# Small desktop humanoid robot

## Who needs it and why
University labs and colleges teach walking and learned control. Full-size humanoids are too costly and too dangerous for a student's desk. They want a small two-legged robot that runs without a tether and that they can repair themselves.

## What it must do
- Walk, step sideways and turn on the spot
- Crouch on both legs until its thighs are level, and hold that
- Raise a hand above its head
- Grip and lift 0.1 kg with either hand
- See ahead, hear, speak, and show simple signs on its face

## Targets
- Standing height: 550 mm at most, for a lab shelf
- Mass: 3.5 kg at most, so that a student lifts it with one hand
- Half an hour on a charge, at a mean draw of 35 W
- It will fall over while it learns. A fall from standing must not crush the battery

## Fits with
- 11.1 V nominal supply
- The labs' chargers: 12.6 V, 2 A, plug 5.5 × 2.1 mm, centre plus. Charging must not need the robot opened

## Environment
- Dry rooms, 10 to 30 °C

## Service
- A failed joint drive is changed with common hand tools and no soldering
- The design files are published, and labs must be able to make spare body parts themselves

## Business
- 60 robots a year
- Selling price: about 2,500 euros
- We are a small robotics workshop. Two people build by hand
- Tooling budget: 2,000 euros for the whole product

**Design reasoning**

## What the legs have to hold
Height and mass set the joint torque. I plan on 3.0 kg, or 29.4 N, and on a thigh of 100 mm.

- Crouched on two legs with level thighs, each knee holds at most 29.4 × 0.100 / 2 = 1.47 N·m.
- At the brief's 3.5 kg this would be 1.72 N·m. At 550 mm tall, with a thigh of 115 mm, it would be 1.69 N·m.

A 12 V serial bus servo of 45.2 × 24.7 × 35 mm gives 1.6 N·m continuously and 4.9 N·m at stall. So I stay below both limits: 480 mm and 3.0 kg.

## Eighteen joints, one drive
Each leg has hip yaw, roll and pitch, then knee and ankle pitch. Each arm has shoulder roll and pitch, elbow and gripper. The head is fixed, and the camera looks out of the chest.

| Choice | Taken | Rejected, and why |
|---|---|---|
| Drive | A servo in each joint | Motors in the body with belts: extra pulleys, bearings and tensioners at every joint, against the price |
| Leg | Five joints | Six, with ankle roll: two more servos, 160 g, and another axis at the foot |
| Joint support | A fork on both servo discs | One disc only: the shaft takes all the tilt |
| Body | Printed | Moulded: 31 shapes from 2,000 euros leaves under 65 euros a mould |
| Limb wiring | Unbroken trunk with drops | Servo to servo: the first plug would carry 4 × 1.37 = 5.5 A, and is rated 3 A |

Shoulder pitch is the exception to the fork. Its second cheek would have to wrap round the outside of the arm, so it hangs on the driven disc alone. Whether the servo's bearings take the arm's tilt, about 0.6 N·m, has to be asked of its maker.

## Torque, axis by axis
Every axis has 1.6 N·m continuous, 4.9 N·m peak and 450 degrees a second without load.

| Axis | Load case | Need, N·m |
|---|---|---|
| Hip yaw | Sole twisting under full weight: friction 0.8, mean radius about 22 mm | 0.5 |
| Hip roll | Upright on one leg, weight 43 mm inward | 1.26 |
| Hip pitch | One straight leg, weight over the toe edge, 48.5 mm ahead | 1.43 |
| Knee | Level thighs, two legs / one leg | 1.47 / 2.94 |
| Ankle | One foot, weight over the toe edge, 54 mm ahead | 1.59 |
| Shoulder roll, pitch | 0.1 kg at 208 mm, plus an arm of about 0.38 kg at 100 mm | 0.6 |
| Elbow | 0.1 kg at 114 mm, plus the forearm | 0.2 |
| Gripper | Holding 0.1 kg | Small; 1.6 N·m gives 34 N at the pad |

A deep crouch on one leg is therefore for moments only. Bearings and the 345:1 gears come inside the servo.

At stall, the four M3 screws on a disc's 14 mm circle carry 4.9 / (4 × 0.007) = 175 N each. In a 3 mm cheek that is 175 / (3 × 3) = 19 MPa. I take printed PETG to bear about 35 MPa along its layers and half of that across them, still to be tested. Case and disc screws stand in holes drilled to 2.1 and 3.1 mm, so they drive in shear and need little tightening.

## Prints that follow the load

| Pieces | Material, process | What it asks of the shape |
|---|---|---|
| Thigh, shin and forearm halves, upper arms, side plates | PETG, filament printing | A flat outer face on the bed, so that layers run along the limb |
| Yaw forks, hip blocks, shoulder forks, moving fingers | PETG, printed solid | Laid so that layers run from cheek to cheek, or along the finger |
| Torso frame, yaw cradle, tray, deck, feet, thigh bridges | PETG, filament printing | In frame and cradle, servo pockets with 0.2 mm of play behind the case |
| Chest shell, back cover, pelvis band, chest panel, head hoop, display case | PETG, filament printing | Both large shells stand on their hems, so that no support marks a facet |
| Soles, finger pads | NBR, pressed in a mould | Two simple shapes, each with a pocket for a keel |
| Display window | Smoked acrylic, laser-cut | A flat sheet |
| Power board | FR4, four layers of 2 oz | Sockets on both faces |

PETG prints on the machines that labs own, and softens at a higher temperature than PLA, which matters beside warm servos. To save work, shin halves, feet, shoulder forks, side plates and moving fingers each have one shape for both sides.

## A battery guarded against a backward fall
Half an hour at 35 W takes 17.5 Wh. A pack of 11.1 V and 2.2 Ah holds 24.4 Wh. It measures 105 × 34 × 24 mm and slides from behind into a bay 108 mm wide and 27 mm high.

The back cover's crease lies level with the bay's roof. Two ledges stand 0.2 mm off the frame there, and two ribs reach the piers below, so the blow goes into the frame. The boss that carries the foam ends 6 mm behind the pack. The rocker switch and the charge socket lie sunk in the cover.

## Power and leads
All 18 servos at rated torque draw 24.7 A, under a 30 A fuse. The board splits this into five feeds: two legs, two arms and both hip yaws. A feed has four servos at most, 5.5 A, behind a resettable fuse that holds 7 A.

A round trunk of 3.5 mm runs down each limb, with moulded splices and a plugged drop to each servo socket. Ten ties a side hold it at the ends of the stretches that flex. The trunk lies on the limb, or in ways that are open at an edge or a seam, so it is laid in and not threaded.

Computer, camera, inertial sensor, LED matrix, speaker, amplifier and microphone are bought modules. Apart from the soldered speaker and microphone, they plug in.

## Building and opening it
1. Fit the yaw servos, yaw forks and band to the cradle, then the torso frame, tray and power board.
2. Hang the finished arms, then fit the deck with the head, switch and charge socket on it.
3. Hang the finished legs in the yaw forks.
4. Add the chest shell and the panel with camera and computer. The pack and back cover come last.

Four screws free the back cover, which carries no leads. The hip yaw servos are the slowest to change, because some of their screws lie under the torso frame.

## Check against the brief

| Target | Verdict |
|---|---|
| Walk, sidestep, turn | Yaw of 45 degrees each way and roll of 60 outward allow it; gait to be tested |
| Crouch and hold | Not yet shown: 1.47 of 1.6 N·m leaves 8% on an estimated 3.0 kg. Above 3.2 kg, shorter thighs or stronger knee servos are needed; balance and servo heat to be tested |
| Hand above head | Met: the fingertip reaches about 620 mm, over a head at 480 mm |
| 0.1 kg a hand | Met on torque, about 0.6 of 1.6 N·m |
| See, hear, speak, show signs | Met, by the bought modules: 1080p camera facing ahead, microphone, 2 W speaker, 32 × 16 LED matrix |
| 550 mm | Met, 480 mm |
| 3.5 kg | 3.0 kg estimated; to be weighed |
| Half an hour at 35 W | Pack holds 0.70 h at that draw; the draw is to be tested |
| Fall | The blow on ledges, ribs and frame has to be worked out, for falls to every side. To be tested |
| Supply, charger, closed charging | Met: 11.1 V pack; 5.5 × 2.1 mm socket on the back, centre plus, for 12.6 V, 2 A. Its series diode costs some charge: if under 17.5 / 24.4 = 72% is measured, an ideal diode must replace it |
| Dry rooms, 10 to 30 °C | No seals needed; servo heat to be tested |
| Drive change | Met: screws, plugs and cable ties; the new servo also needs its address set |
| Body spares | Met for all 38 printed pieces once files and drilling jig are published; soles, pads, window and board are supplied. Labs can't mould soles and pads, so the same shapes printed in flexible filament are still to be tested |
| Price, tooling, 60 a year | Not costed. Printing, one servo type, five-joint legs and only two rubber moulds serve them; parts, moulds and two people's hours for 60 × 38 = 2,280 prints are to be worked out |

Limits and open points:

- A stall exceeds the estimated strength of the solid forks: 19 MPa against 17.5 across the layers. Their 3 mm cheeks must grow to 4 mm, for 15 MPa, or the controller must cap the torque. Rated torque takes about a third of that strength.
- Without ankle roll the sole tilts whenever the hip rolls. On these narrow feet the robot tips backward at about 6 degrees unless the controller holds it. If the gait fails on the tilting sole, ankle roll must be added; if it fails on the tipping, longer heels.
- There are no brakes, so it sags when switched off; the manual must say to sit it down first.
- Some ranges exclude each other. Shoulder roll is held to 28 degrees with the arm overhead, and hip pitch to 90 with the hip rolled in.
- A stalled gripper pinches with 103 N, so its torque must be limited in software.

design.py (build123d, millimetres) builds the pieces and their assembly, and ends with product, the parts list, where each made piece names the folder of its shop programs. Its other words: bodies: what moves as one, the first standing still; joins: how the copies of a body hold; joints: a tree, each at 0 in the pose drawn; flexible: thin and springy; cables: drawn only; order: each copy with the way it comes from, and how far; show: about six seconds of the product at work; yearly: how many are made in a year; spec: the ratings, loads, sizes and flows of such a product; drives: what moves each axis; tools: tool points with their payload; balances: it walks, flies, swims or balances. Part 1 of 3:

FILE: design.py
"""Zeroth Bot: a printed desktop humanoid with 18 serial bus servos. It faces -y, and +x is its left."""

import functools
import math
from collections import defaultdict

from build123d import *


# ---- Axes
LEG_X, YAW_X, SHOULDER_X, ARM_X = 32, 43, 55, 95
ANKLE_Z, SHIN, THIGH = 35.5, 99.5, 100
HIP_DROP, YAW_RISE, WAIST_RISE = 31.5, 39, 19.5  # pitch axis to roll axis, to the yaw servo's middle, to the waist
HIP_Y, KNEE_BACK = 1, 5.5
SHOULDER_H, UPPER_ARM = 72, 90  # above the waist; shoulder to elbow
GRIP_OUT, FOREARM, GRIP_TILT = 12, 66, 20
KNEE_Z = ANKLE_Z + SHIN
PITCH_Z = KNEE_Z + THIGH
ROLL_Z = PITCH_Z + HIP_DROP
WAIST_Z = ROLL_Z + YAW_RISE + WAIST_RISE
SHOULDER_Z = WAIST_Z + SHOULDER_H

# ---- Bus servo: shaft on z, gear side +z, nose +y
SERVO_HALF, SERVO_NOSE, SERVO_TAIL, SERVO_R = 12.35, 10.1, 35.1, 2
FACE, DISC_FACE = 15.5, 18.75  # from the middle to the screw faces, and to the outside of the discs
DISC_D, DISC_T, DISC_CIRCLE, SHAFT_D = 20, 2.5, 14, 5.9
GEAR, BACK = 1, -1
HOLE_X, NEAR, FAR, HOLE_DEPTH = 10.25, 8.3, {GEAR: 29, BACK: 32.75}, 5.5
STRIP_HALF, STRIP_H, COVER_H, COVER_FROM, COVER_TO = 7, 2, 1.25, 17.5, 29
SOCKET_X, SOCKET_Y, SOCKET_DEPTH, SOCKET_WELL = 4.5, 13.7, 8.5, 3  # two three-pin sockets, 2.5 pitch, in a well where the plugs are gripped
PLUG_W, PLUG_T, PLUG_H, PLUG_GRIP = 8, 4, 7.8, 0.04
RATED, STALL, SPEED = 1.6, 4.9, 450  # N m, N m, degrees a second

# ---- Printed brackets
FIT, EDGE, WALL, LEAD_IN = 0.3, 0.75, 2, 0.4  # room round a servo; broken edges; webs; the mouths of forks, pockets and bores
SOFT, CORNER_R = 0.5, 1.5  # the rims of plates; the corners at a seam
PLATE, CHEEK, CHEEK_R = 2.5, 3, 10.5  # a plate lies on a servo's case, a cheek on its disc; a disc screw ends 0.6 short of the case
CLAMP, FORK = FACE + PLATE, DISC_FACE + CHEEK
FACE_PLAY = 0.2  # behind a servo in a one-piece pocket; the case screws spring the prongs in by it
DISC_PLAY, HAUNCH, SEAT_R = 0.15, 15.9, 12.5  # a disc stops in a round seat on its cheek, which reaches in to just off the case
M2_FIT, M3_FIT = 2.1, 3.1  # drilled in a jig, so that case and disc screws act as dowels and carry the torque in shear
PRONG_HALF, PRONG_TIP, DISC_ROOM = 13, 5.8, 10.9
SEAT, SEAT_HALF, SEAT_L = 1.25, 13.2, 5  # sunk case screws, which a cheek passes over
WINDOW_HALF, WINDOW_FROM, WINDOW_TO = 9, 11.3, 29.5  # over the sockets and the rear cover
CENTRE_HOLE, THICK_WEB, SWING, RUNNING_GAP = 7, 16.25, 15.6, 0.7  # webs clear the servo's corners, 15.2 from its shaft
THICK_CHEEK = CHEEK + 1  # under the longer disc screws
M2_CLEAR, M2_HEAD_ROOM, M3_CLEAR, M3_COARSE, M3_HEAD_ROOM, PILOT, PILOT_DEPTH = 2.4, 4.5, 3.4, 3.6, 6.2, 1.6, 5.5
INSERT_D, INSERT_L, INSERT_DEPTH, BOSS_D, POST_D = 4, 5, 7, 8.5, 5.5
SPIGOT_D, SPIGOT_H, SPIGOT_SLOT = 6, 2, 1.5

# ---- Leads
TRUNK_D, LEAD_D, DROP_D, BATTERY_LEAD_D = 3.5, 1.7, 1.1, 4  # a limb's round trunk; its cores side by side, in the torso; the flat drops to a servo; 12 AWG
PLUG_TOP, LANE, LEAD_WAY = FACE - SOCKET_DEPTH + PLUG_H, 18.2, 8  # from the servo's middle: where a drop starts, and where it lies; width of the ways
DROP_LEAN = (16.2, 18.6)  # the hip pitch drops lean away from the ear: from this height over the servo's middle, to this far from its shaft
SPLICE, SPLICE_SINK, BED_STEPS, TIE_STEP = (6.5, 13, 4.5), 0.5, 0.05, 10  # a moulded splice, its bed, and from its middle to a tie
TIE_W, TIE_T, TIE_HEAD = 2.5, 1, (3.5, 4.5, 4.5)
TIE_BAR, TIE_SLOT, TIE_DEPTH, SADDLE = 3, (3, 3.2), 4.2, (12.5, 7)
TIE_LOOP = PLATE + TRUNK_D + TIE_BAR ** 2 / 4 / (PLATE + TRUNK_D)  # round a bar and the trunk on it, with room for a drop on each side
TIE_ROOM = (14, 5)  # over a sunk seat, for the tie with its head to either side

# ---- Foot, from the ankle axis
FOOT_DROP, FOOT_T, SOLE_T = 25, 3, 7.5
TOE, HEEL, FOOT_HALF, FOOT_R = 58, 30, 19.5, 6
EAR_FRONT, EAR_BACK, EAR_NICK = 33, 19.5, 1.5
EAR_SWEEP = [(-EAR_FRONT, -21, 4), (-15, -13, 16)]
SOLE_BEVEL, SOLE_RIM = 4, 2.5
KEEL, KEEL_INSET, RUBBER_GRIP = 2, 3, 1.5  # a keel behind each sole and pad stiffens the plate, locates the rubber and lengthens the threads
SOLE_SCREWS = [(-11.5, -47), (11.5, -47), (0, -6), (-11.5, 20), (11.5, 20)]

# ---- Shin, from the knee axis
SHIN_HALF, SHIN_ROOT, SEAM = 14.25, 13.5, 0.4
BLOCK_TOP = SERVO_TAIL + FIT
LEAD_NOTCH = 41

# ---- Thigh, from the hip pitch axis
THIGH_FRONT, THIGH_BACK, THIGH_STEP, KNEE_R = 17.5, 13.5, 20, 11
PANEL_TOP, PANEL_END, PANEL_GAP = 36.5, 75.5, 0.6
CAP_END = (-11, -94)
BRIDGE_BACK, BRIDGE_END, TAPER_END = 8, 46.5, 72
BRIDGE_SCREWS = [(-10, -41), (3, -41)]
THIGH_WINDOWS = [[(-8, -51.5, 1.5), (6.5, -51.5, 1.5), (6.5, -59, 1.5), (-8, -69.5, 1)],
                 [(6.5, -65.5, 1), (8, -85.5, 1.5), (-1, -85.5, 1.5), (-7.5, -76, 1.5)]]
TUNNEL = 3.75  # over a servo's rear cover
KNEE_RELIEF, KNEE_REACH = 0.75, (10.5, 24)  # in a deep crouch the inner plate passes over the knee servo's drops
KNEE_STOP = 143  # just past its range the thigh meets the shin; up to there the outer plate passes over a case screw

# ---- Hip block and yaw fork, from the hip roll axis
HIP_EAR, HIP_FLOOR, HIP_BEVEL, HIP_RIB = (-16, 18), 3.25, (8, 1.5), (14.5, -24)  # the ears' roots, front and back; the floor and its front bevel; the foot of the rib behind the pitch servo
BUTTRESS = (26, -27.5)  # its back and its foot
EAR_BEVEL, EAR_BEVEL_RUN = 2, (6, 17)  # inside the inner ear's front edge, which passes over the pitch servo's front drop when the thigh is raised
YAW_PLATE_IN, YAW_PLATE_DOWN, YAW_PLATE_R, YAW_ROOF_IN = 35, 11.5, 3.5, 26
HEAD_RELIEF, HEAD_RELIEF_TOP = 1.1, -2.5  # the front plate passes over the hip block's screws
YAW_WEB, YAW_WEB_HALF, YAW_BEND = 15.6, 12, 3.5
ARCH_IN, ARCH_OUT, YAW_HAUNCH = 23, 35, 12  # under the roof: an arch just off the roll servo's swing, in degrees from its crown, and a haunch on the front plate
YAW_FLANGE = [(YAW_WEB + CHEEK, YAW_WEB_HALF + 2), (CHEEK_R, FORK)]  # the web turns in behind the yaw servo, so that the upper disc shares the roll torque
YAW_ROOM = [(YAW_WEB, 6), (9.5, 15), (5, 20), (5, FORK)]  # inside the web and that flange, clear of the cradle at the end of the yaw
COLLAR_R, COLLAR_HALF = 18, 55  # on the roof, round the outer side of the yaw disc, where the cradle never comes

# ---- Pelvis, from the waist
CRADLE_X, CRADLE_Y, CRADLE_WING = 25, 25.8, 16.5
PRONG_SLIT = 0.5  # frees the upper prongs from the wings, so that the case screws bend them along the layers
BAND_Y, BAND_FLAT, BAND_END, BAND_TOP, BAND_T, BAND_BLEND = 28.5, 30.5, (44.5, 20.5), -7, 2.4, 4
BAND_SCREWS, BAND_BOSS_END, BAND_GRIP = [(0, -14), (0, -30)], 19, 5
WAIST_SCREWS, WAIST_GRIP = [(0, -5), (0, 7.5), (0, 20)], 5.5  # driven from between the legs
WAIST_SPIGOTS = [(-15, -20), (15, 20)]

# ---- Torso, from the waist
CHEST_Y, CHEST_FLAT, CREASE_H, DECK_TOP = 44.5, 33, 42.5, 94
CHEST_X, CHEST_SIDE_Y, CORNER_H, TIP_H, SLOPE_X = 66.5, 32.5, 37.5, 88, 55.5
HEM_X, HEM_Y, HEM_H, SHELL = 35.5, 34.5, -2, 3
CORNER_NIP = (2.5, 3.5)  # the arm passes the flanks' corners when it is rolled in
LOW_TAB, HIGH_TAB, EAR_SCREW = (25.75, 42), (27.6, 69), (27.6, 78)  # (y, z) of the screws in the sides
TAB_W, TAB_SINK, EAR_REBATE = 8.5, 1.5, 1.25  # the lower tabs lie sunk, out of the arm's sweep; the shells are rebated round the deck's ears
PANEL_HALF, PANEL_R, PANEL_T, LENS_H, LENS_HOLE = 35, 5, 3, 67.5, 14.5
LEDGE = 2.5  # behind the panel's sides and foot
FRAME_X, FRAME_Y, FRAME_WALL, FLOOR_T, HIP_STEP = 64.5, 30, 2.5, 3.5, (40, 6)
SHELF_H, POCKET_X, BEAM_X, LOOP_ROOM = 57, 17.5, 47.5, 51
VENT, VENT_AT = (28, 12.5), 15.5  # in the sloping flanks, measured up from the step
DECK_T, NOTCH_X, NOTCH_Y, EAR_X = 4, 46, 23.9, 57
DECK_UNDER = DECK_TOP - DECK_T
DECK_SCREWS = [(x, y) for x in (-43, 43) for y in (-11, 11)]
DECK_SPIGOTS = [(-36, 0), (36, 0)]
PANEL_SCREWS = [(-28, -30), (28, -30)]
BATTERY, BAY, BATTERY_H, BAY_FLOOR = (105, 34, 24), (108, 27), 27.5, 3  # the bay takes a pack that is oversize or swollen
FINGER_NOTCH = (30, 13)  # in the bay's floor and roof, to grip the pack
TRAY_Y, TRAY_T = 6, 2.5
PIER_PLAN = [(8.5, -TRAY_Y), (38, -TRAY_Y), (38, FRAME_Y), (24, FRAME_Y), (24, 4), (8.5, 4)]  # between the waist and the bay, with room for two fingers beside the battery plug
TRAY_HALF, TRAY_LOW, TONGUE_HALF, TONGUE_TOP = 39, 10, 12, 84
TRAY_SCREWS = [(-27, 20), (27, 20), (0, 61.5)]
LEG_LEAD_WAY = (26, 36, -FRAME_Y, -15)  # open to the front, so that the leads are laid in
PAD_SIZE, PAD_H, PAD_Y = (30, 15), 44.5, 6  # the back pad lies above the pack's leads
TOP_PAD, BACK_PAD, PACK_GAP = 4.5, 8, 6  # foam over and behind the battery, squeezed by a third and a quarter; nothing hard comes nearer to the pack's back than the gap
BAY_ROOF = BATTERY_H + BAY[1]
BACK_CREASE_H = (BAY_ROOF + SHELF_H) / 2  # where a backward fall lands: level with the bay's roof
BACK_LEDGE, BACK_RIB, RIB_FOOT, RIB_PLAY = (15, 44), (26, 34), 12, 0.2  # the cover bears on that roof and on the piers, and bridges the pack
PACK_LEAD_WAY = (61.5, 45.6)  # in the left cheek: its outer side and its floor
SHOULDER_SLOT, WAIST_SLOT = (50, 50, 64.5), (27, 9)  # in the back cover, open to its edge, for the trunks
BULKHEAD_Y, BULKHEAD_T, BULKHEAD_X, BULKHEAD_LOW = 35, 2.25, (-42, 36), 57.5  # hangs from the deck, so that the back cover has no lead
SPEAKER_D, SPEAKER_AT, SWITCH_CUT, SWITCH_H = 28, (-26, 74), (19.4, 13), 73
JACK_AT, JACK_D, JACK_L, JACK_NUT, JACK_ROOM = (22, 66), 8, 13, (13, 4), 13  # the charge socket, for a 5.5 x 2.1 plug, and the room for that plug's grip
GRILLE = [(-8, 13), (-4, 20), (0, 22), (4, 20), (8, 13)]  # place and length of each slot

# ---- Boards
BOARD_SIZE, BOARD_R, BOARD_T, BOARD_H, BOARD_RISE = (76, 42), 2, 1.6, 31, 4
BOARD_HOLES = [*[(x, y) for x in (-34.5, 34.5) for y in (-17.5, 17.5)], (0, -18.2)]
SOCKETS = {"battery": (0, -11), "switch": (31.5, 3), "charge": (32, 10.5), "computer": (-28, 9), "pelvis": (5, 6.5),
           "left leg": (28, -9.2), "left arm": (14.5, -10.5), "right arm": (-14.5, -10.5), "right leg": (-28, -9.2)}
COMPUTER, COMPUTER_Y, COMPUTER_HOLES = 43, 28.5, [(x, y) for x in (-18.5, 18.5) for y in (-18.5, 18.5)]
CAMERA, CAMERA_Y, CAMERA_HOLES = 25, 33.5, [(x, y) for x in (-10, 10) for y in (-10, 10)]
MODULE, MODULE_RISE, MODULE_HOLES = (20, 16), 3, [(-7.5, 5), (7.5, 5)]
XH_PITCH, XH_SEAT, XH_TOP = 2.5, 2, 9.8  # JST XH: where the plug seats and ends, over the board
MR30_PITCH, MR30, MR30_MOUTH, MR30_TOP = 3.5, (11.9, 5.3), 9.5, 15.5
XT60_PITCH, XT60, XT60_MOUTH, XT60_TOP = 7.2, (15.6, 8.2), 16, 31  # on the back of the board, facing the back cover
SIGNAL_PLUG, SIGNAL_SOCKET, SIGNAL_ENTRY = (8.5, 3, 5.5), (10, 4.8, 4.5), 3.5
GAP_X = 14.7  # the leads' way beside the tray, open from above
IMU_H, AMPLIFIER_AT = 74, (24, 81.5)
RIBBON_END, RIBBON_SOCKET = (11.5, 0.3, 5), (16, 2, 4)  # 22 ways at 0.5 pitch, in flip-lock sockets

# ---- Head, from the top of the deck
HEAD_HALF, HEAD_H, HEAD_DEPTH, HEAD_R, HOOP_T, HEAD_GAP, HEAD_Y = 40.25, 61, 30, 6.5, 2.25, 15.5, -1
HEAD_SCREWS = [(x, y) for x in (-29.5, -21, 21, 29.5) for y in (-8.5, 8.5)]
HEAD_GRIP, NUT_SINK, NUT_FLATS = 2, 1.25, 5.5  # the screws come up through the deck, where a straight driver reaches them, into nuts
DISPLAY_LOW, DISPLAY_BACK, DISPLAY_WALL, DISPLAY_FLOOR, WINDOW_T, PIVOT_H = 16.5, 7, 1.8, 3, 2, 47
DISPLAY_HALF, DISPLAY_TOP, DISPLAY_R = HEAD_HALF - HOOP_T, HEAD_H - HOOP_T - 0.25, HEAD_R - HOOP_T + 0.25
DISPLAY_MID = (DISPLAY_LOW + DISPLAY_TOP) / 2
WINDOW_SLOT, WINDOW_SLOT_Y = (11, 2), -17  # as wide as the sheet is thick
MATRIX, MATRIX_Y, MATRIX_HOLES = (70, 36), 8.5, [(x, y) for x in (-32, 32) for y in (-15, 15)]
DISPLAY_LEAD_X, SOUND_LEAD_X, HEAD_LEAD_Y, MIC_X = -11.5, 7.5, 1, 24

# ---- Shoulder fork and upper arm, from the shoulder pitch axis
SHOULDER_WEB_HALF = 11.5
SHOULDER_HAUNCH = [(8.3, 5.8), (13.5, 7.8)]  # its upper edge, which clears the frame when the arm is raised
ROOF_IN, ROOF_OUT, ARM_BEND, ARM_WAIST, ARM_HEM = 19.5, 12.25, 39, 54, 74
ARM_WINDOWS = [[(-11, -33.5, 1), (6.5, -33.5, 1), (6.5, -38, 1), (-10, -43, 1)],
               [(-7.5, -47, 1), (6.5, -42.5, 1), (6.5, -50.5, 1), (-7.5, -50.5, 1)]]
ROOF_SEAM = (2, 0.6)  # how far under the roof, and how wide
ARM_LANE = 1.5  # the trunk runs down the arm's back; from here it moves over to cross the elbow on its axis, and so bends alike both ways
ARM_GRIP, BOSS_HOLE, EXIT_HALF, EXIT_END = 32, 8, 5, 41

# ---- Forearm, from the elbow axis; finger, from the gripper axis
FOREARM_IN, FOREARM_OUT, CUFF, CUFF_END, CUFF_FLOOR = 13.5, 15.5, 13.75, 35, 17
PALM_END, PALM_CURVE, PALM_PRONG = 96, [(-1, -96, 7), (3, -84, 12), (1, -66)], 14
CROSS_X, CROSS_Y, CROSS_SINK = 6.2, 40.6, 1.5  # in the gripper servo's frame
BLADE_T, BLADE_L, BLADE_ROOT, BLADE_TIP, BLADE_R = 3, 35.5, 20.5, 14, 12
FINGER_OUT, FINGER_HEEL, FINGER_END, ROOT_T, HEEL_T = 15.5, 12, 30, 7.5, 5
PAD_T, PAD_GROOVE, PAD_RING, PAD_ISLAND = 6, (1.5, 1), 3.5, (-6, 6, -21, -8)
PAD_SCREWS = [(x * s, y) for x, y in ((10, -10), (5.5, -25.5)) for s in (-1, 1)]

# ---- Sketch planes. FRONT holds (x, z) and counts forward, SIDE holds (y, z), PLAN holds (x, y).
FRONT, SIDE, PLAN, CUT = Plane.XZ, Plane.YZ, Plane.XY, Mode.SUBTRACT
LEFT, RIGHT = 1, -1
HANDS = (LEFT, RIGHT)


def servo_seat(origin, gear, nose):
    return Plane(origin, Vector(nose).cross(Vector(gear)), gear)


def handed(seat, hand, origin=(0, 0, 0)):
    """A seat of the left side, moved by origin, as it lies on that side."""
    flip = lambda v: (hand * v.X, v.Y, v.Z)
    return servo_seat(flip(seat.origin + Vector(origin)), flip(seat.z_dir), flip(seat.y_dir))


YAW_SEAT = servo_seat((YAW_X, 0, -WAIST_RISE), (0, 0, -1), (1, 0, 0))
ROLL_SEAT = servo_seat((0, 0, 0), (0, -1, 0), (1, 0, 0))
LEG_SEAT = servo_seat((0, 0, 0), (1, 0, 0), (0, 0, 1))  # hip pitch and knee
ANKLE_SEAT = servo_seat((0, 0, -SHIN), (1, 0, 0), (0, 0, -1))
SHOULDER_SEAT = servo_seat((SHOULDER_X, 0, SHOULDER_H), (0, -1, 0), (1, 0, 0))
ARM_SEAT = servo_seat((0, 0, 0), (-1, 0, 0), (0, 0, 1))
ELBOW_SEAT = servo_seat((0, 0, -UPPER_ARM), (0, -1, 0), (0, 0, -1))
GRIP_SEAT = servo_seat((GRIP_OUT, 0, -FOREARM), (0, -1, 0), Vector(0, 0, -1).rotate(Axis.Y, -GRIP_TILT))
FIXED_PAD_SEAT = servo_seat((BLADE_T - FOREARM_IN, 0, -PALM_END), (1, 0, 0), (0, 0, 1))
MOVING_PAD_SEAT = servo_seat((FINGER_OUT - BLADE_T, 0, -FINGER_END), (-1, 0, 0), (0, 0, 1))
DISC_HOLES = [tuple(Vector(DISC_CIRCLE / 2, 0).rotate(Axis.Z, 90 * k))[:2] for k in range(4)]
CROSS_SCREWS = [(-CROSS_X, -CROSS_Y), (CROSS_X, -CROSS_Y)]
BOARD_SEAT = Plane((0, -TRAY_Y - TRAY_T - BOARD_RISE, BOARD_H), (1, 0, 0), (0, -1, 0))
IMU_SEAT = Plane((0, -TRAY_Y - TRAY_T - MODULE_RISE, IMU_H), (1, 0, 0), (0, -1, 0))
AMPLIFIER_SEAT = Plane((AMPLIFIER_AT[0], BULKHEAD_Y - MODULE_RISE, AMPLIFIER_AT[1]), (1, 0, 0), (0, -1, 0))
CAMERA_SEAT = Plane((0, -CAMERA_Y, LENS_H), (-1, 0, 0), (0, 1, 0))
COMPUTER_SEAT = Plane((0, -COMPUTER_Y, LENS_H), (-1, 0, 0), (0, 1, 0))
MATRIX_SEAT = Plane((0, -MATRIX_Y, DISPLAY_MID), (1, 0, 0), (0, -1, 0))
SWITCH_SEAT = Plane((0, BULKHEAD_Y + BULKHEAD_T, SWITCH_H), (0, 0, 1), (0, 1, 0))
JACK_SEAT = Plane((JACK_AT[0], BULKHEAD_Y + BULKHEAD_T, JACK_AT[1]), (1, 0, 0), (0, 1, 0))
SPEAKER_SEAT = Plane((SPEAKER_AT[0], BULKHEAD_Y, SPEAKER_AT[1]), (1, 0, 0), (0, 1, 0))

# Sockets on the bought modules: the origin is on the socket's floor, and z points out of it
PORT_FLOOR, PORT_MID = SIGNAL_SOCKET[2] - SIGNAL_ENTRY, SIGNAL_SOCKET[1] / 2
MODULE_PORT = Plane((0, -5.5, BOARD_T + PORT_FLOOR))
MATRIX_PORTS = [Plane((x, 10, -PORT_MID), (1, 0, 0), (0, -1, 0)) for x in (DISPLAY_LEAD_X, SOUND_LEAD_X)]
COMPUTER_PORTS = {name: Plane((-hand * (COMPUTER / 2 - SIGNAL_ENTRY), row * 10.25, -PORT_MID), (0, -hand, 0), (-hand, 0, 0))
                  for hand, names in ((RIGHT, ("display supply", "power board", "inertial sensor")), (LEFT, ("display data", "amplifier", "microphone"))) for row, name in enumerate(names, -1)}

CAMERA_PORT, RIBBON_PORT = Plane((0, 5, BOARD_T + 1), (1, 0, 0), (0, 1, 0)), Plane((0, -8, BOARD_T + 1), (1, 0, 0), (0, -1, 0))  # the computer's lies on its open side


def lane(origin, normal, way, turn=0, lift=0):
    """A plane that a trunk lies on, running along its y to the limb's end; turned about its normal, and then lifted."""
    return Plane(servo_seat(origin, normal, way).location * Rot(0, 0, turn) * Rot(lift, 0, 0))


def along(seat, reach):
    return Plane(seat.location * Pos(0, reach, 0))


# Where the trunks of the left side are spliced and tied, on the piece named. A tie stands between each splice and every stretch that flexes
SPLICE_SEATS = {
    "hip": lane((-6, BUTTRESS[0], -21), (0, 1, 0), (-1, 0, 0)),
    "thigh": lane((-FORK, -3.5, -37.5), (-1, 0, 0), (0, 0, -1)),
    "shin": lane((-10.4, 0, -53.3), (1, 0, 0), (0, 0, -1), lift=27),
    "shoulder": lane((32, 22, SHELF_H), (0, 0, 1), (1, 0, 0)),
    "upper arm": lane((ARM_LANE, CLAMP, -24), (0, 1, 0), (0, 0, -1)),
    "forearm": lane((0, FORK - 2, -33), (0, 1, 0), (0, 0, -1), lift=-12),
}
TIE_SEATS = {
    "waist": lane((32.5, 25.5, HIP_STEP[1]), (0, 0, -1), (0, 1, 0), turn=10),
    "hip top": lane((7, BUTTRESS[0], -18.9), (0, 1, 0), (-1, 0, 0), turn=-30),
    "shoulder": lane((48.5, 26.5, SHELF_H), (0, 0, 1), (1, 0, 0), turn=45),
    "arm top": lane((ARM_LANE, CLAMP + 3.3, -8.5), (0, 1, 0), (0, 0, -1), lift=-35),
    "arm foot": lane((0, CLAMP + 3.5, -53.2), (0, 1, 0), (0, 0, -1), lift=10),
    **{f"{place} top": along(SPLICE_SEATS[place], -TIE_STEP) for place in ("thigh", "shin", "forearm")},
    **{f"{place} foot": along(SPLICE_SEATS[place], TIE_STEP) for place in ("hip", "thigh")},
}


# ---------------------------------------------------------------- Features
class Via(tuple):
    """The middle point of an arc in an outline."""


def outline(plane, corners):
    """A sketch through corners: (u, v) is sharp, (u, v, r) is rounded."""
    points = [corner[:2] for corner in corners]
    with BuildSketch(plane) as sketch:
        with BuildLine():
            for k, corner in enumerate(corners):
                after = (k + 1) % len(corners)
                if isinstance(corner, Via):
                    ThreePointArc(points[k - 1], points[k], points[after])
                elif not isinstance(corners[after], Via):
                    Line(points[k], points[after])
        make_face()
        for u, v, r in (corner for corner in corners if len(corner) == 3 and corner[2]):
            fillet(sketch.vertices().sort_by_distance((u, v, 0))[0], r)
    return sketch.sketch


def rect(u0, u1, v0, v1, r=0):
    return [(u0, v0, r), (u1, v0, r), (u1, v1, r), (u0, v1, r)]


def centred(size, r=0, at=(0, 0)):
    return rect(at[0] - size[0] / 2, at[0] + size[0] / 2, at[1] - size[1] / 2, at[1] + size[1] / 2, r)


def both_ways(corners):
    """Half an outline and its mirror image."""
    return [*corners, *[(-u, *rest) for u, *rest in reversed(corners)]]


def round_end(before, after, r, centre=(0, 0)):
    """An anticlockwise arc about centre, tangent to the lines from before and to after."""
    def touch(point, way):
        du, dv = point[0] - centre[0], point[1] - centre[1]
        return math.atan2(dv, du) + way * math.acos(r / math.hypot(du, dv))

    start = touch(before, 1)
    sweep = (touch(after, -1) - start) % math.tau
    a, b, c = [(centre[0] + r * math.cos(start + sweep * t), centre[1] + r * math.sin(start + sweep * t)) for t in (0, 0.5, 1)]
    return [before, a, Via(b), c, after]


def prism(plane, corners, start, end, mode=Mode.ADD):
    """Extrudes an outline between two heights over its plane."""
    extrude(outline(plane.offset(start), corners), amount=end - start, dir=plane.z_dir, mode=mode)


def rounds(plane, centres, d, start, end, mode=Mode.ADD):
    """Bosses or holes between two heights over a plane."""
    with BuildSketch(plane.offset(start)) as circles:
        with Locations(*centres):
            Circle(d / 2)
    extrude(circles.sketch, amount=end - start, dir=plane.z_dir, mode=mode)


def rim(builder, axis, end):
    """The edges round the outermost flat face along an axis."""
    return builder.faces().filter_by(axis).sort_by(axis)[end].outer_wire().edges()


def case_holes(side):
    return [(x, -y) for y in (NEAR, FAR[side]) for x in (-HOLE_X, HOLE_X)]


def servo_room(seat, play=FACE_PLAY):
    """The pocket for a servo's case. The gear side seats, and the play is behind."""
    prism(seat, rect(-SERVO_HALF - FIT, SERVO_HALF + FIT, -SERVO_TAIL - FIT, SERVO_NOSE + FIT, SERVO_R), -FACE - play, FACE, CUT)


def servo_window(seat, side, top, end=None):
    """Room for a servo's disc and for the raised middle of that face, from the face up to top."""
    end = end or (SERVO_TAIL + FIT if side == GEAR else WINDOW_TO)
    rounds(seat, [(0, 0)], 2 * DISC_ROOM, side * FACE, side * top, CUT)
    prism(seat, rect(-STRIP_HALF - FIT, STRIP_HALF + FIT, -end, 0), side * FACE, side * top, CUT)
    if side == BACK:
        prism(seat, rect(-WINDOW_HALF, WINDOW_HALF, -end, -WINDOW_FROM, 0.8), -FACE, -top, CUT)


def face_at(side, play):
    return FACE + (play if side == BACK else 0)


def servo_screw_holes(seat, side, top, sunk_far=False, play=0):
    """Four case screw holes. The seats beside the disc are stepped down, and the prongs lead the servo in."""
    face = face_at(side, play)
    ramp = [(-PRONG_TIP, side * face), (-PRONG_TIP - LEAD_IN, side * face), (-PRONG_TIP, side * (face + LEAD_IN))]
    prism(Plane(seat.origin, seat.y_dir, seat.x_dir), ramp, -SEAT_HALF, SEAT_HALF, CUT)
    rounds(seat, case_holes(side), M2_FIT, side * FACE, side * top, CUT)
    prism(seat, rect(-SEAT_HALF, SEAT_HALF, -NEAR - SEAT_L / 2, 0), side * (face + SEAT), side * top, CUT)
    if sunk_far:
        prism(seat, rect(-SEAT_HALF, SEAT_HALF, -FAR[side] - SEAT_L / 2, 1 + SEAT_L / 2 - FAR[side]), side * (face + SEAT), side * top, CUT)


def disc_holes(seat, *sides, cheek=CHEEK):
    """The servo disc's pattern: four fitted M3 on a 14 circle, and a way to the centre screw."""
    for side in sides:
        rounds(seat, DISC_HOLES, M3_FIT, side * DISC_FACE, side * (DISC_FACE + cheek), CUT)
        rounds(seat, [(0, 0)], CENTRE_HOLE, side * DISC_FACE, side * (DISC_FACE + cheek), CUT)


def polar(r, angle):
    """A point at an angle from the second axis of a sketch."""
    return tuple(Vector(0, r).rotate(Axis.Z, angle))[:2]


def disc_seat(seat, start, end, *sides, reach=SEAT_R):
    """A lug on each cheek that the disc's rim stops against, between two angles from the servo's nose, where its prongs never come."""
    bore, middle = DISC_D / 2 + DISC_PLAY, (start + end) / 2
    for side in sides:
        prism(seat, [polar(bore, start), Via(polar(bore, middle)), polar(bore, end), polar(reach, end), Via(polar(reach, middle)), polar(reach, start)], side * THICK_WEB, side * DISC_FACE)


def swing_room(seat):
    """In a solid fork: room for the servo to swing, which leaves haunches with a round seat for each disc."""
    rounds(seat, [(0, 0)], 2 * SWING, -HAUNCH, HAUNCH, CUT)
    rounds(seat, [(0, 0)], DISC_D + 2 * DISC_PLAY, -DISC_FACE, DISC_FACE, CUT)


def sunk_disc_screws(seat, cheek):
    """A thick web on a servo's driven disc: each screw head has a pocket of its own, and the web is whole between them."""
    rounds(seat, DISC_HOLES, M3_FIT, DISC_FACE, DISC_FACE + cheek, CUT)
    rounds(seat, DISC_HOLES, M3_HEAD_ROOM, DISC_FACE + cheek, DISC_FACE + SWING, CUT)
    rounds(seat, [(0, 0)], INSERT_D, DISC_FACE, DISC_FACE + SWING, CUT)  # a key reaches the centre screw


def tie_slots(seat, saddle=0):
    """Two slots and a passage under the bar between them, for a cable tie; on a saddle of that height, if one is given."""
    if saddle:
        prism(seat, centred(SADDLE), -saddle, 0)
    prism(seat, centred((TIE_BAR + 2 * TIE_SLOT[0], TIE_SLOT[1])), -TIE_DEPTH, -PLATE, CUT)
    for way in (-1, 1):
        prism(seat, centred(TIE_SLOT, at=(way * (TIE_BAR + TIE_SLOT[0]) / 2, 0)), -PLATE, 0, CUT)


def splice_bed(seat, steps=0):
    """A sloping bed prints in steps, and lies deeper by what they stand up."""
    prism(seat, centred([size + 2 * FIT for size in SPLICE[:2]], 1), -SPLICE_SINK - steps, 0, CUT)


def spigots(centres, face):
    """Two pins with a lead-in, which set a piece on the one below it."""
    rounds(PLAN, centres, SPIGOT_D, face, face + SPIGOT_H - LEAD_IN)
    with Locations(*[(x, y, face + SPIGOT_H - LEAD_IN) for x, y in centres]):
        Cone(SPIGOT_D / 2, SPIGOT_D / 2 - LEAD_IN, LEAD_IN, align=(Align.CENTER, Align.CENTER, Align.MIN))


def spigot_holes(centres, start, end):
    """A hole for the first pin, and for the second a slot that takes up the scatter in their distance."""
    first, second = (Vector(centre) for centre in centres)
    with BuildSketch(PLAN.offset(start)) as holes:
        with Locations(first):
            Circle((SPIGOT_D + FIT) / 2)
        SlotCenterPoint(second, second + (second - first).normalized() * SPIGOT_SLOT / 2, SPIGOT_D + FIT)
    extrude(holes.sketch, amount=end - start, mode=CUT)


def fork_lead_in(builder, seat):
    """Chamfers the inside of the round cheek ends that slide over a servo's discs. The idler disc floats 0.3 on its boss, and takes up the print's scatter."""
    tips = [seat.origin + seat.z_dir * side * DISC_FACE for side in (GEAR, BACK)]
    chamfer([arc for arc in builder.edges().filter_by(GeomType.CIRCLE) if arc.radius > CHEEK_R - DISC_PLAY and any((arc.arc_center - tip).length < 0.01 for tip in tips)], LEAD_IN)


def insert_holes(plane, centres, mouth, way, depth=INSERT_DEPTH):
    rounds(plane, centres, INSERT_D, mouth, mouth + way * depth, CUT)
    with Locations(*[plane.location * Location((u, v, mouth), (0 if way > 0 else 180, 0, 0)) for u, v in centres]):
        Cone(INSERT_D / 2 + LEAD_IN, INSERT_D / 2, LEAD_IN, align=(Align.CENTER, Align.CENTER, Align.MIN), mode=CUT)


def board_posts(seat, holes, length):
    """Posts under a board, with pilot holes for 2 mm tapping screws."""
    rounds(seat, holes, POST_D, -length, 0)
    rounds(seat, holes, PILOT, -min(PILOT_DEPTH, length + WALL), 0, CUT)


# ---------------------------------------------------------------- Legs
def foot_plan(inset=0):
    return rect(inset - FOOT_HALF, FOOT_HALF - inset, inset - TOE, HEEL - inset, FOOT_R - inset / 2)


def keel(top, mode=Mode.ADD):
    extrude(outline(PLAN.offset(top), foot_plan(KEEL_INSET)), amount=-KEEL, taper=45, mode=mode)


def make_foot():
    under = -FOOT_DROP - FOOT_T
    with BuildPart() as foot:
        prism(PLAN, foot_plan(), under, -FOOT_DROP)
        fillet(rim(foot, Axis.Z, -1), 1)
        prism(PLAN, rect(-FORK, FORK, -EAR_FRONT, EAR_BACK), under, -FOOT_DROP)
        ear = [(EAR_BACK, under), *round_end((EAR_BACK, -FOOT_DROP), EAR_SWEEP[1], CHEEK_R), EAR_SWEEP[0], (-EAR_FRONT, under)]
        for hand in HANDS:
            prism(SIDE, ear, hand * DISC_FACE, hand * FORK)
        for end in (0, -1):
            fillet([edge for edge in rim(foot, Axis.X, end) if edge.center().Z > under + FIT], EDGE)
        fork_lead_in(foot, LEG_SEAT)
        for hand in HANDS:  # a nick in the plate, ahead of each ear
            prism(PLAN, rect(hand * (DISC_FACE - WALL / 2), hand * FORK, -EAR_FRONT - EAR_NICK, -EAR_FRONT), under, -FOOT_DROP, CUT)
        for hand in HANDS:
            root = [(hand * DISC_FACE, -FOOT_DROP), (hand * DISC_FACE, WALL - FOOT_DROP), (hand * (DISC_FACE - WALL), -FOOT_DROP)]
            prism(FRONT, root, WALL - EAR_BACK, EAR_FRONT - WALL)
        keel(under)
        disc_seat(LEG_SEAT, 150, 210, GEAR, BACK)
        disc_holes(LEG_SEAT, GEAR, BACK)
        rounds(PLAN, SOLE_SCREWS, PILOT, under - KEEL, -FOOT_DROP, CUT)
    return foot.part


def make_sole():
    with BuildPart() as sole:
        loft([outline(PLAN, foot_plan(SOLE_BEVEL)), outline(PLAN.offset(SOLE_T - SOLE_RIM), foot_plan())])
        prism(PLAN, foot_plan(), SOLE_T - SOLE_RIM, SOLE_T)
        keel(SOLE_T, CUT)
        rounds(PLAN, SOLE_SCREWS, M2_CLEAR, 0, SOLE_T, CUT)
        rounds(PLAN, SOLE_SCREWS, M2_HEAD_ROOM, 0, SOLE_T - KEEL - RUBBER_GRIP, CUT)
    return sole.part


def shin_half(side):
    low = BLOCK_TOP - SHIN
    with BuildPart() as half:
        prism(SIDE, both_ways([(PRONG_HALF, -PRONG_TIP, 2), (SHIN_ROOT, -BLOCK_TOP), (SHIN_ROOT, low), (PRONG_HALF, PRONG_TIP - SHIN, 2)]), side * FACE, side * CLAMP)
        prism(PLAN, [(side * SEAM, -SHIN_HALF), (side * CLAMP, -SHIN_HALF, 1.5), (side * CLAMP, SHIN_HALF, 1.5), (side * SEAM, SHIN_HALF)], low, -BLOCK_TOP)
        fillet(half.edges().filter_by(Axis.Y).filter_by(lambda edge: abs(edge.center().X) < 2 * SEAM), CORNER_R)
        if side == BACK:  # the trunk dives under a sloping roof; it is laid into this channel from the seam
            prism(SPLICE_SEATS["shin"], centred((LEAD_WAY, 2 * BLOCK_TOP)), 0, BLOCK_TOP, CUT)
            splice_bed(SPLICE_SEATS["shin"], BED_STEPS)
            prism(TIE_SEATS["shin top"], centred(TIE_ROOM), 0, BLOCK_TOP, CUT)
            prism(SIDE, rect(-TIE_ROOM[0] / 2, TIE_ROOM[0] / 2, -LEAD_NOTCH - 1.5, -BLOCK_TOP), -FACE, 0, CUT)
            tie_slots(TIE_SEATS["shin top"])
        for seat in (LEG_SEAT, ANKLE_SEAT):
            servo_window(seat, side, CLAMP)
            servo_screw_holes(seat, side, CLAMP)
            if side == BACK:  # the ends of that channel
                prism(seat, rect(-LEAD_WAY / 2, LEAD_WAY / 2, -LEAD_NOTCH, -WINDOW_FROM, 1), -CLAMP, 0, CUT)
    return half.part


def make_shin_outer():
    return shin_half(GEAR)


def make_shin_inner():
    return shin_half(BACK)


@functools.cache
def thigh_half(side):
    rebate, cap = WALL - THIGH_FRONT, (-THIGH_FRONT, -PANEL_END - PANEL_GAP)
    knee = round_end(CAP_END, (THIGH_BACK, -60), KNEE_R, (KNEE_BACK, -THIGH))
    edge = [(-PRONG_HALF, -THIGH_STEP - 2), (rebate, -PANEL_TOP + 3), (rebate, cap[1]), cap, *knee, (THIGH_BACK, -THIGH_STEP), (-PRONG_HALF, -THIGH_STEP)]
    with BuildPart() as half:
        prism(SIDE, edge, side * FACE, side * FORK)
        chamfer([line for line in rim(half, Axis.X, 0 if side == BACK else -1) if line.center().Z < -PANEL_END - PANEL_GAP - FIT or line.center().Y > 0], SOFT)
        thinning = [(0, -BRIDGE_END), (side * FACE, -BRIDGE_END), (side * DISC_FACE, -TAPER_END), (side * DISC_FACE, -2 * THIGH), (0, -2 * THIGH)]
        prism(FRONT, thinning, -2 * THIGH_FRONT, 2 * THIGH_FRONT, CUT)
        prism(SIDE, [(-PRONG_HALF, -THIGH_STEP), (PRONG_HALF, -THIGH_STEP), (PRONG_HALF, -PRONG_TIP, 2), (-PRONG_HALF, -PRONG_TIP, 2)], side * FACE, side * CLAMP)
        prism(SIDE, [cap, CAP_END, (CAP_END[0] + WALL, CAP_END[1] + 0.7), (cap[0] + WALL + 0.25, cap[1])], side * SEAM, side * DISC_FACE)  # knee cap
        fillet(half.edges().filter_by(lambda line: abs(line.center().X) < 2 * SEAM and line.length < 2 * WALL), CORNER_R)
        for window in THIGH_WINDOWS:
            prism(SIDE, window, side * FACE, side * FORK, CUT)
        servo_window(LEG_SEAT, side, FORK, THIGH_STEP)
        servo_window(LEG_SEAT, side, FACE + (STRIP_H + 0.5 if side == GEAR else TUNNEL))
        servo_screw_holes(LEG_SEAT, side, FORK)
        rounds(LEG_SEAT, case_holes(-side)[2:], PILOT, side * FACE, side * FORK, CUT)  # spare holes, at the other face's spacing
        knee_seat = handed(LEG_SEAT, LEFT, (0, KNEE_BACK, -THIGH))
        if side == BACK:
            for place in ("thigh top", "thigh foot"):  # the trunk and its splice lie on the plate, and pass none of its windows
                tie_slots(TIE_SEATS[place])
            near, far = KNEE_REACH
            prism(knee_seat, [(0, near), Via((near * 0.6, near * 0.8)), (near, 0), (far, 0), (far, far), (0, far)], -DISC_FACE, -DISC_FACE - KNEE_RELIEF, CUT)
        else:
            rounds(knee_seat.rotated((KNEE_STOP, 0, 0)), case_holes(GEAR)[-1:], SEAT_L, FACE, DISC_FACE + HEAD_RELIEF, CUT)
        disc_seat(knee_seat, 30, 75, side)
        rounds(SIDE, BRIDGE_SCREWS, M3_CLEAR, side * FACE, side * FORK, CUT)
        disc_holes(knee_seat, side)
    return half.part


def make_left_thigh_outer():
    return thigh_half(GEAR)


def make_left_thigh_inner():
    return thigh_half(BACK)


def make_right_thigh_outer():
    return mirror(thigh_half(GEAR), SIDE)

def make_right_thigh_inner():
    return mirror(thigh_half(BACK), SIDE)


def make_thigh_bridge():
    rebate = WALL - THIGH_FRONT
    with BuildPart() as bridge:
        prism(PLAN, both_ways([(FORK, rebate), (FORK, -THIGH_FRONT, 1.5)]), -PANEL_END, -PANEL_TOP)
        prism(SIDE, [(rebate, -PANEL_TOP), (BRIDGE_BACK, -PANEL_TOP, 1.5), (BRIDGE_BACK, -BRIDGE_END, 1.5), (rebate, -TAPER_END + 10)], -FACE, FACE)
        prism(PLAN, both_ways([(FACE - BOSS_D, rebate, 3), (FACE - BOSS_D, THIGH_BACK)]), -PANEL_END, -PANEL_TOP, CUT)
        for side in (GEAR, BACK):
            insert_holes(SIDE, BRIDGE_SCREWS, side * FACE, -side)
    return bridge.part


@functools.cache
def make_left_hip_block():
    middle, top, tail = LEG_X - YAW_X, -SERVO_HALF - FIT, -SERVO_TAIL - FIT
    under, nose, back = top - HIP_FLOOR, middle + DISC_FACE + THICK_CHEEK, FACE + FACE_PLAY
    pitch = handed(LEG_SEAT, LEFT, (middle, HIP_Y, -HIP_DROP))
    ear = round_end((HIP_EAR[0], under + HIP_BEVEL[1]), (HIP_EAR[1], under), CHEEK_R, (HIP_Y, -HIP_DROP))
    with BuildPart() as block:
        prism(SIDE, [(HIP_Y, under), (HIP_Y, HIP_RIB[1]), HIP_RIB, (CLAMP, under)], middle - DISC_FACE, middle + DISC_FACE)  # rib and haunches
        prism(SIDE, [HIP_RIB, (*BUTTRESS, 1.5), (BUTTRESS[0], top), (CLAMP, top), (CLAMP, under)], middle - BOSS_D, nose)  # buttress behind the driven ear
        swing_room(pitch)
        prism(SIDE, [(-CLAMP, top), (-CLAMP, under + HIP_BEVEL[1]), (HIP_BEVEL[0] - CLAMP, under), (CLAMP, under), (CLAMP, top)], tail, nose)
        prism(FRONT, rect(tail, nose, top, -STRIP_HALF - FIT), FACE, CLAMP)
        prism(FRONT, rect(tail, nose, top, -STRIP_HALF - FIT), -back, -CLAMP)
        prism(FRONT, rect(tail, -PRONG_TIP, top, SERVO_HALF, 1), -back, -CLAMP)  # the back wall takes all four screws of that face
        prism(FRONT, round_end((FORK, DISC_D / 2 + FIT), (FORK, -DISC_D / 2 - FIT), DISC_D / 2 + FIT), -CLAMP, CLAMP, CUT)  # the servo slides in from outside
        prism(FRONT, rect(-WINDOW_TO, 0, -STRIP_HALF - FIT, STRIP_HALF + FIT), -FACE, -CLAMP, CUT)
        prism(FRONT, rect(-COVER_FROM, -WINDOW_FROM, -WINDOW_HALF, WINDOW_HALF, 0.8), -FACE, -CLAMP, CUT)
        prism(FRONT, rect(-NEAR - SEAT_L / 2, 0, 0, SEAT_HALF), -back - SEAT, -CLAMP, CUT)  # the yaw fork passes over this screw
        for side in (GEAR, BACK):
            rounds(ROLL_SEAT, case_holes(side), M2_FIT, side * FACE, side * CLAMP, CUT)
        splice_bed(SPLICE_SEATS["hip"])
        for place in ("hip top", "hip foot"):
            tie_slots(TIE_SEATS[place])
        prism(SIDE, ear, middle + DISC_FACE, nose)
        prism(SIDE, ear, middle - DISC_FACE, middle - FORK)
        fork_lead_in(block, pitch)
        root, tip = (Vector(middle - DISC_FACE, *corner) for corner in ear[:2])
        prism(Plane(tip, (-1, 0, 0), root - tip), [(0, 0), (0, -EAR_BEVEL), (EAR_BEVEL, 0)], *EAR_BEVEL_RUN, CUT)
        disc_holes(pitch, GEAR, BACK, cheek=THICK_CHEEK)
    return block.part


def make_right_hip_block():
    return mirror(make_left_hip_block(), SIDE)


@functools.cache
def make_left_yaw_fork():
    under, roof, top, web = YAW_RISE - FORK, YAW_RISE - DISC_FACE, YAW_RISE + FORK, YAW_WEB + CHEEK
    arch = [(6 - YAW_ROOF_IN, under), (-THICK_WEB, THICK_WEB), polar(SWING, ARCH_IN), Via(polar(SWING, 0)), polar(SWING, -ARCH_OUT), (CHEEK_R, YAW_HAUNCH)]
    with BuildPart() as fork:
        prism(PLAN, [(-FORK, -YAW_WEB_HALF), (web, -YAW_WEB_HALF), *YAW_FLANGE, (-FORK, FORK)], 0, top)  # the outer web with its flange, and the upper cheek
        prism(PLAN, [(CHEEK_R, -DISC_FACE), (web, -YAW_WEB_HALF), (CHEEK_R, -YAW_WEB_HALF)], 0, roof)  # gusset to the front plate
        prism(FRONT, [(0, YAW_HAUNCH), (CHEEK_R, YAW_HAUNCH), (web, under, YAW_BEND), (web, top, YAW_BEND), (-FORK, top), (-FORK, top - CHEEK), (0, top - CHEEK)], -FORK, FORK, Mode.INTERSECT)
        prism(PLAN, [(-FORK, -FORK), (YAW_WEB, -FORK), *YAW_ROOM, (-FORK, FORK)], roof, top - CHEEK, CUT)
        prism(FRONT, [(-FORK, 0), (CHEEK_R, 0), (CHEEK_R, roof), (-FORK, roof)], -FORK, FORK, CUT)
        prism(PLAN, [*round_end(YAW_ROOM[-1], (CHEEK_R, -YAW_WEB_HALF), CHEEK_R), (CHEEK_R, -2 * FORK), (-2 * FORK, -2 * FORK), (-2 * FORK, FORK)], top - CHEEK, top, CUT)
        prism(FRONT, [*arch, (CHEEK_R, roof), (-YAW_ROOF_IN, roof), (-YAW_ROOF_IN, under)], -DISC_FACE, DISC_FACE)  # the roof
        prism(FRONT, rect(-YAW_ROOF_IN, CHEEK_R, YAW_HAUNCH, under), HAUNCH, DISC_FACE)
        prism(FRONT, [(-YAW_ROOF_IN, roof), (-YAW_ROOF_IN, under), *round_end((-CHEEK_R, under - 5), (CHEEK_R, roof), CHEEK_R)], -FORK, -DISC_FACE)
        prism(FRONT, [(-YAW_PLATE_IN, -YAW_PLATE_DOWN, 1.5), (CHEEK_R, -YAW_PLATE_DOWN, YAW_PLATE_R), (CHEEK_R, roof, 1.5), (-YAW_PLATE_IN, roof, 1.5)], DISC_FACE, FORK)
        chamfer(rim(fork, Axis.Y, 0), EDGE)
        with BuildSketch(FRONT.offset(DISC_FACE)) as relief:
            add(outline(PLAN, rect(-YAW_PLATE_IN, CHEEK_R, -YAW_PLATE_DOWN, HEAD_RELIEF_TOP)))
            Circle(CHEEK_R, mode=CUT)
        extrude(relief.sketch, amount=HEAD_RELIEF, dir=FRONT.z_dir, mode=CUT)
        fork_lead_in(fork, PLAN.offset(YAW_RISE))
        prism(SIDE, [(-DISC_FACE, LEAD_IN - CHEEK_R), (-DISC_FACE, -CHEEK_R), (-DISC_FACE - LEAD_IN, -CHEEK_R)], -CHEEK_R, CHEEK_R, CUT)
        prism(SIDE, [(DISC_FACE, LEAD_IN - CHEEK_R), (DISC_FACE, -CHEEK_R), (DISC_FACE + LEAD_IN, -CHEEK_R)], -CHEEK_R, CHEEK_R, CUT)
        yaw = servo_seat((0, 0, YAW_RISE), YAW_SEAT.z_dir, YAW_SEAT.y_dir)
        disc_seat(ROLL_SEAT, 60, 100, GEAR, BACK, reach=THICK_WEB)
        bore, (fore, aft) = DISC_D / 2 + DISC_PLAY, (-90 - COLLAR_HALF, COLLAR_HALF - 90)
        flush = YAW_WEB_HALF / math.sin(math.radians(COLLAR_HALF))  # the collar's front ends level with the web, clear of the band at full toe-in
        collar = [polar(bore, fore), polar(flush, fore), (YAW_WEB, -YAW_WEB_HALF), (YAW_WEB, YAW_WEB_HALF), polar(COLLAR_R, aft), polar(bore, aft), Via((bore, 0))]
        prism(PLAN, collar, roof, YAW_RISE - THICK_WEB)
        disc_seat(yaw, -40, 40, BACK)
        disc_holes(ROLL_SEAT, GEAR, BACK)
        disc_holes(yaw, BACK)
        sunk_disc_screws(yaw, CHEEK)
    return fork.part


def make_right_yaw_fork():
    return mirror(make_left_yaw_fork(), SIDE)


# ---------------------------------------------------------------- Pelvis
def make_yaw_cradle():
    under, wing = -WAIST_RISE - CLAMP, YAW_X - PRONG_TIP
    with BuildPart() as cradle:
        prism(PLAN, rect(-CRADLE_X, CRADLE_X, -CRADLE_Y, CRADLE_Y, 4), under, 0)
        prism(PLAN, rect(-wing, wing, -CRADLE_WING, CRADLE_WING, 1), under, CLAMP - WAIST_RISE)
        for hand in HANDS:
            seat = handed(YAW_SEAT, hand)
            servo_room(seat)
            prism(seat.offset(-FACE - FACE_PLAY), rect(-CRADLE_WING, CRADLE_WING, CRADLE_X - YAW_X, 0), 0, PRONG_SLIT, CUT)
            for side in (GEAR, BACK):
                servo_window(seat, side, WAIST_RISE)
                servo_screw_holes(seat, side, WAIST_RISE, sunk_far=True, play=FACE_PLAY)
            flare = [(SERVO_HALF + FIT, -PRONG_TIP - 2 * LEAD_IN), (SERVO_HALF + FIT + LEAD_IN, -PRONG_TIP)]
            prism(seat, flare + [(-x, y) for x, y in reversed(flare)], -FACE - FACE_PLAY, FACE, CUT)
        spigots(WAIST_SPIGOTS, 0)
        rounds(PLAN, WAIST_SCREWS, M3_CLEAR, -WAIST_GRIP, 0, CUT)
        rounds(PLAN, WAIST_SCREWS, M3_HEAD_ROOM + LEAD_IN, under, -WAIST_GRIP, CUT)
        rounds(FRONT, BAND_SCREWS, BOSS_D + 2 * FIT, BAND_BOSS_END, CRADLE_Y, CUT)
        rounds(FRONT, BAND_SCREWS, M3_CLEAR, -CRADLE_Y, CRADLE_Y, CUT)
        rounds(FRONT, BAND_SCREWS, M3_HEAD_ROOM + LEAD_IN, -CRADLE_Y, BAND_BOSS_END - BAND_GRIP, CUT)
    return cradle.part


def make_pelvis_band():
    x, y = BAND_END
    with BuildPart() as band:
        prism(PLAN, both_ways([(BAND_FLAT, -BAND_Y), (x, -y), (x - 1, BAND_T * 0.8 - y), (BAND_FLAT - 0.6, BAND_T - BAND_Y)]), -WAIST_RISE - CLAMP, BAND_TOP)
        fillet(band.edges().filter_by(Axis.Z).group_by(Axis.Y)[0], BAND_BLEND)
        fillet(band.edges().filter_by(lambda edge: abs(edge.center().X) > x - 1 and edge.length < 2 * BAND_T), CORNER_R)
        rounds(FRONT, BAND_SCREWS, BOSS_D, BAND_BOSS_END, BAND_Y - BAND_T)
        insert_holes(FRONT, BAND_SCREWS, BAND_BOSS_END, 1)
    return band.part


# ---------------------------------------------------------------- Torso
def both_sides(hole):
    """A hole (y, z) of the back, and its twin at the front."""
    return [(way * hole[0], hole[1]) for way in (-1, 1)]


def tab_outline(way, hole, gap=0):
    (y, h), half = hole, TAB_W / 2 + gap
    root, tip = way * (CHEST_SIDE_Y - 1), way * (y - half + 0.5)
    return [(root, h - half), (tip, h - half, 3), (tip, h + half, 3), (root, h + half)]


def make_torso_frame():
    (step_x, step_h), t, bay, roof = HIP_STEP, FRAME_WALL, BAY[0] / 2, BAY_ROOF
    outside = both_ways([(CRADLE_X, 0), (CRADLE_X, step_h), (step_x, step_h, 2), (FRAME_X, CORNER_H, 2), (FRAME_X, SHELF_H - 1.25), (FRAME_X - 4, SHELF_H)])
    side_wall = [(FRAME_X - t, CORNER_H + WALL), (FRAME_X - t, roof - 1), (FRAME_X - 2 * t, roof)]
    inside = both_ways([(CRADLE_X - FLOOR_T, FLOOR_T), (CRADLE_X - FLOOR_T, step_h + FLOOR_T), (step_x - WALL, step_h + FLOOR_T), *side_wall])
    mouth = both_ways([(bay - 1, BATTERY_H), (bay, BATTERY_H + 1), (bay, roof)])
    with BuildPart() as frame:
        prism(FRONT, outside, -FRAME_Y, FRAME_Y)
        prism(FRONT, inside, -FRAME_Y, FRAME_Y, CUT)
        prism(FRONT, both_ways([(bay - 2.5, BATTERY_H - BAY_FLOOR), (bay, BATTERY_H)]), -FRAME_Y, TRAY_Y)  # the bay's floor
        for hand in HANDS:
            seat = handed(SHOULDER_SEAT, hand)
            prism(FRONT, [(hand * x, z) for x, z in ((POCKET_X, SHELF_H), (SHOULDER_X - PRONG_TIP, SHELF_H), (SHOULDER_X - PRONG_TIP, SHOULDER_H + PRONG_HALF), (BEAM_X, DECK_UNDER), (POCKET_X, DECK_UNDER))], -CLAMP, CLAMP)
            servo_room(seat)
            for side in (GEAR, BACK):
                servo_window(seat, side, CLAMP)
                servo_screw_holes(seat, side, CLAMP, play=FACE_PLAY)
            cheek = [(hand * x, z) for x, z in ((bay, roof), (bay, BATTERY_H), (FRAME_X - 1, CORNER_H + WALL), (FRAME_X - 1, roof))]
            prism(FRONT, cheek, -FRAME_Y, -WALL)  # guides the battery
            prism(FRONT, cheek, LOW_TAB[0] - BOSS_D / 2, FRAME_Y)
            for way in (-1, 1):
                prism(SIDE, tab_outline(way, LOW_TAB, FIT), hand * (FRAME_X - TAB_SINK), hand * FRAME_X, CUT)
            insert_holes(SIDE, both_sides(LOW_TAB), hand * (FRAME_X - TAB_SINK), -hand)
            prism(PLAN, [(hand * x, y) for x, y in PIER_PLAN], step_h, BATTERY_H)
            prism(PLAN, [(hand * min(x, CRADLE_X), y) for x, y in PIER_PLAN], FLOOR_T, step_h)
            flank = servo_seat((hand * step_x, 0, step_h), (hand * (CORNER_H - step_h), 0, step_x - FRAME_X), (hand * (FRAME_X - step_x), 0, CORNER_H - step_h))
            prism(flank, centred(VENT, 3, (0, VENT_AT)), -FLOOR_T - 1, 0, CUT)
            inner, outer, front, end = LEG_LEAD_WAY
            prism(PLAN, [(hand * inner, front), (hand * outer, front), (hand * outer, end, 2), (hand * inner, end, 2)], step_h, step_h + FLOOR_T, CUT)
            for place in ("waist", "shoulder"):
                tie_slots(handed(TIE_SEATS[place], hand))
            splice_bed(handed(SPLICE_SEATS["shoulder"], hand))
        prism(FRONT, rect(bay - 1, *PACK_LEAD_WAY, roof), -FRAME_Y, TRAY_Y, CUT)  # the pack's leads leave its end, and slide in with it; its balance lead is folded in ahead of the cheek
        prism(FRONT, mouth, -FRAME_Y, TRAY_Y, CUT)
        extrude(outline(FRONT.offset(EDGE - FRAME_Y), mouth), amount=EDGE, dir=(0, 1, 0), taper=-45, mode=CUT)  # leads the pack in
        prism(PLAN, centred((FINGER_NOTCH[0], 2 * FINGER_NOTCH[1]), 6, (0, FRAME_Y)), BATTERY_H - BAY_FLOOR, SHELF_H, CUT)
        prism(PLAN, both_ways([(POCKET_X, -TRAY_Y), (POCKET_X, -CLAMP), (LOOP_ROOM, -CLAMP), (LOOP_ROOM, -FRAME_Y)]), roof, SHELF_H, CUT)  # for the computer and its leads
        prism(FRONT, rect(-TONGUE_HALF, TONGUE_HALF, SHELF_H, TRAY_SCREWS[2][1] + BOSS_D / 2), -TRAY_Y - BOSS_D + 2, TRAY_Y)  # rib for the tray's top screw
        insert_holes(FRONT, TRAY_SCREWS, TRAY_Y, -1)
        insert_holes(PLAN, DECK_SCREWS, DECK_UNDER, -1, DECK_UNDER - SHOULDER_H - SERVO_HALF)
        spigots(DECK_SPIGOTS, DECK_UNDER)
        prism(PLAN, rect(-PIER_PLAN[0][0], PIER_PLAN[0][0], WAIST_SCREWS[0][1] - BOSS_D / 2, WAIST_SCREWS[-1][1] + BOSS_D / 2), FLOOR_T, INSERT_DEPTH + WALL)
        insert_holes(PLAN, WAIST_SCREWS, 0, 1)
        spigot_holes(WAIST_SPIGOTS, 0, FLOOR_T)
    return frame.part


def make_board_tray():
    back, face = TRAY_Y, TRAY_Y + TRAY_T
    with BuildPart() as tray:
        prism(FRONT, both_ways([(TRAY_HALF, TRAY_LOW, 3), (TRAY_HALF, SHELF_H - FRAME_WALL - 0.5, 3), (TONGUE_HALF, SHELF_H - FRAME_WALL - 0.5, 2), (TONGUE_HALF, TONGUE_TOP, 3)]), back, face)
        rounds(FRONT, TRAY_SCREWS, M3_CLEAR, back, face, CUT)
        prism(BOARD_SEAT, centred([size + 2 * FIT for size in XT60], 1, SOCKETS["battery"]), -BOARD_RISE - TRAY_T, 0, CUT)  # the battery's socket looks backward through it
        board_posts(BOARD_SEAT, BOARD_HOLES, BOARD_RISE)
        board_posts(IMU_SEAT, MODULE_HOLES, MODULE_RISE)
    return tray.part


def inside_flank(x):
    """How far forward, or back, the inside of a shell's upper flank lies."""
    return CHEST_Y - SHELL - (CHEST_Y - CHEST_SIDE_Y) * (x - CHEST_FLAT) / (CHEST_X - CHEST_FLAT)


def flank_strip(hand, way, start, end, beyond):
    """A plan from the deck's notch out to a line beyond the inside of the flank."""
    return [(hand * x, way * y) for x, y in ((start, NOTCH_Y), (end, NOTCH_Y), (end, inside_flank(end) + beyond), (start, inside_flank(start) + beyond))]
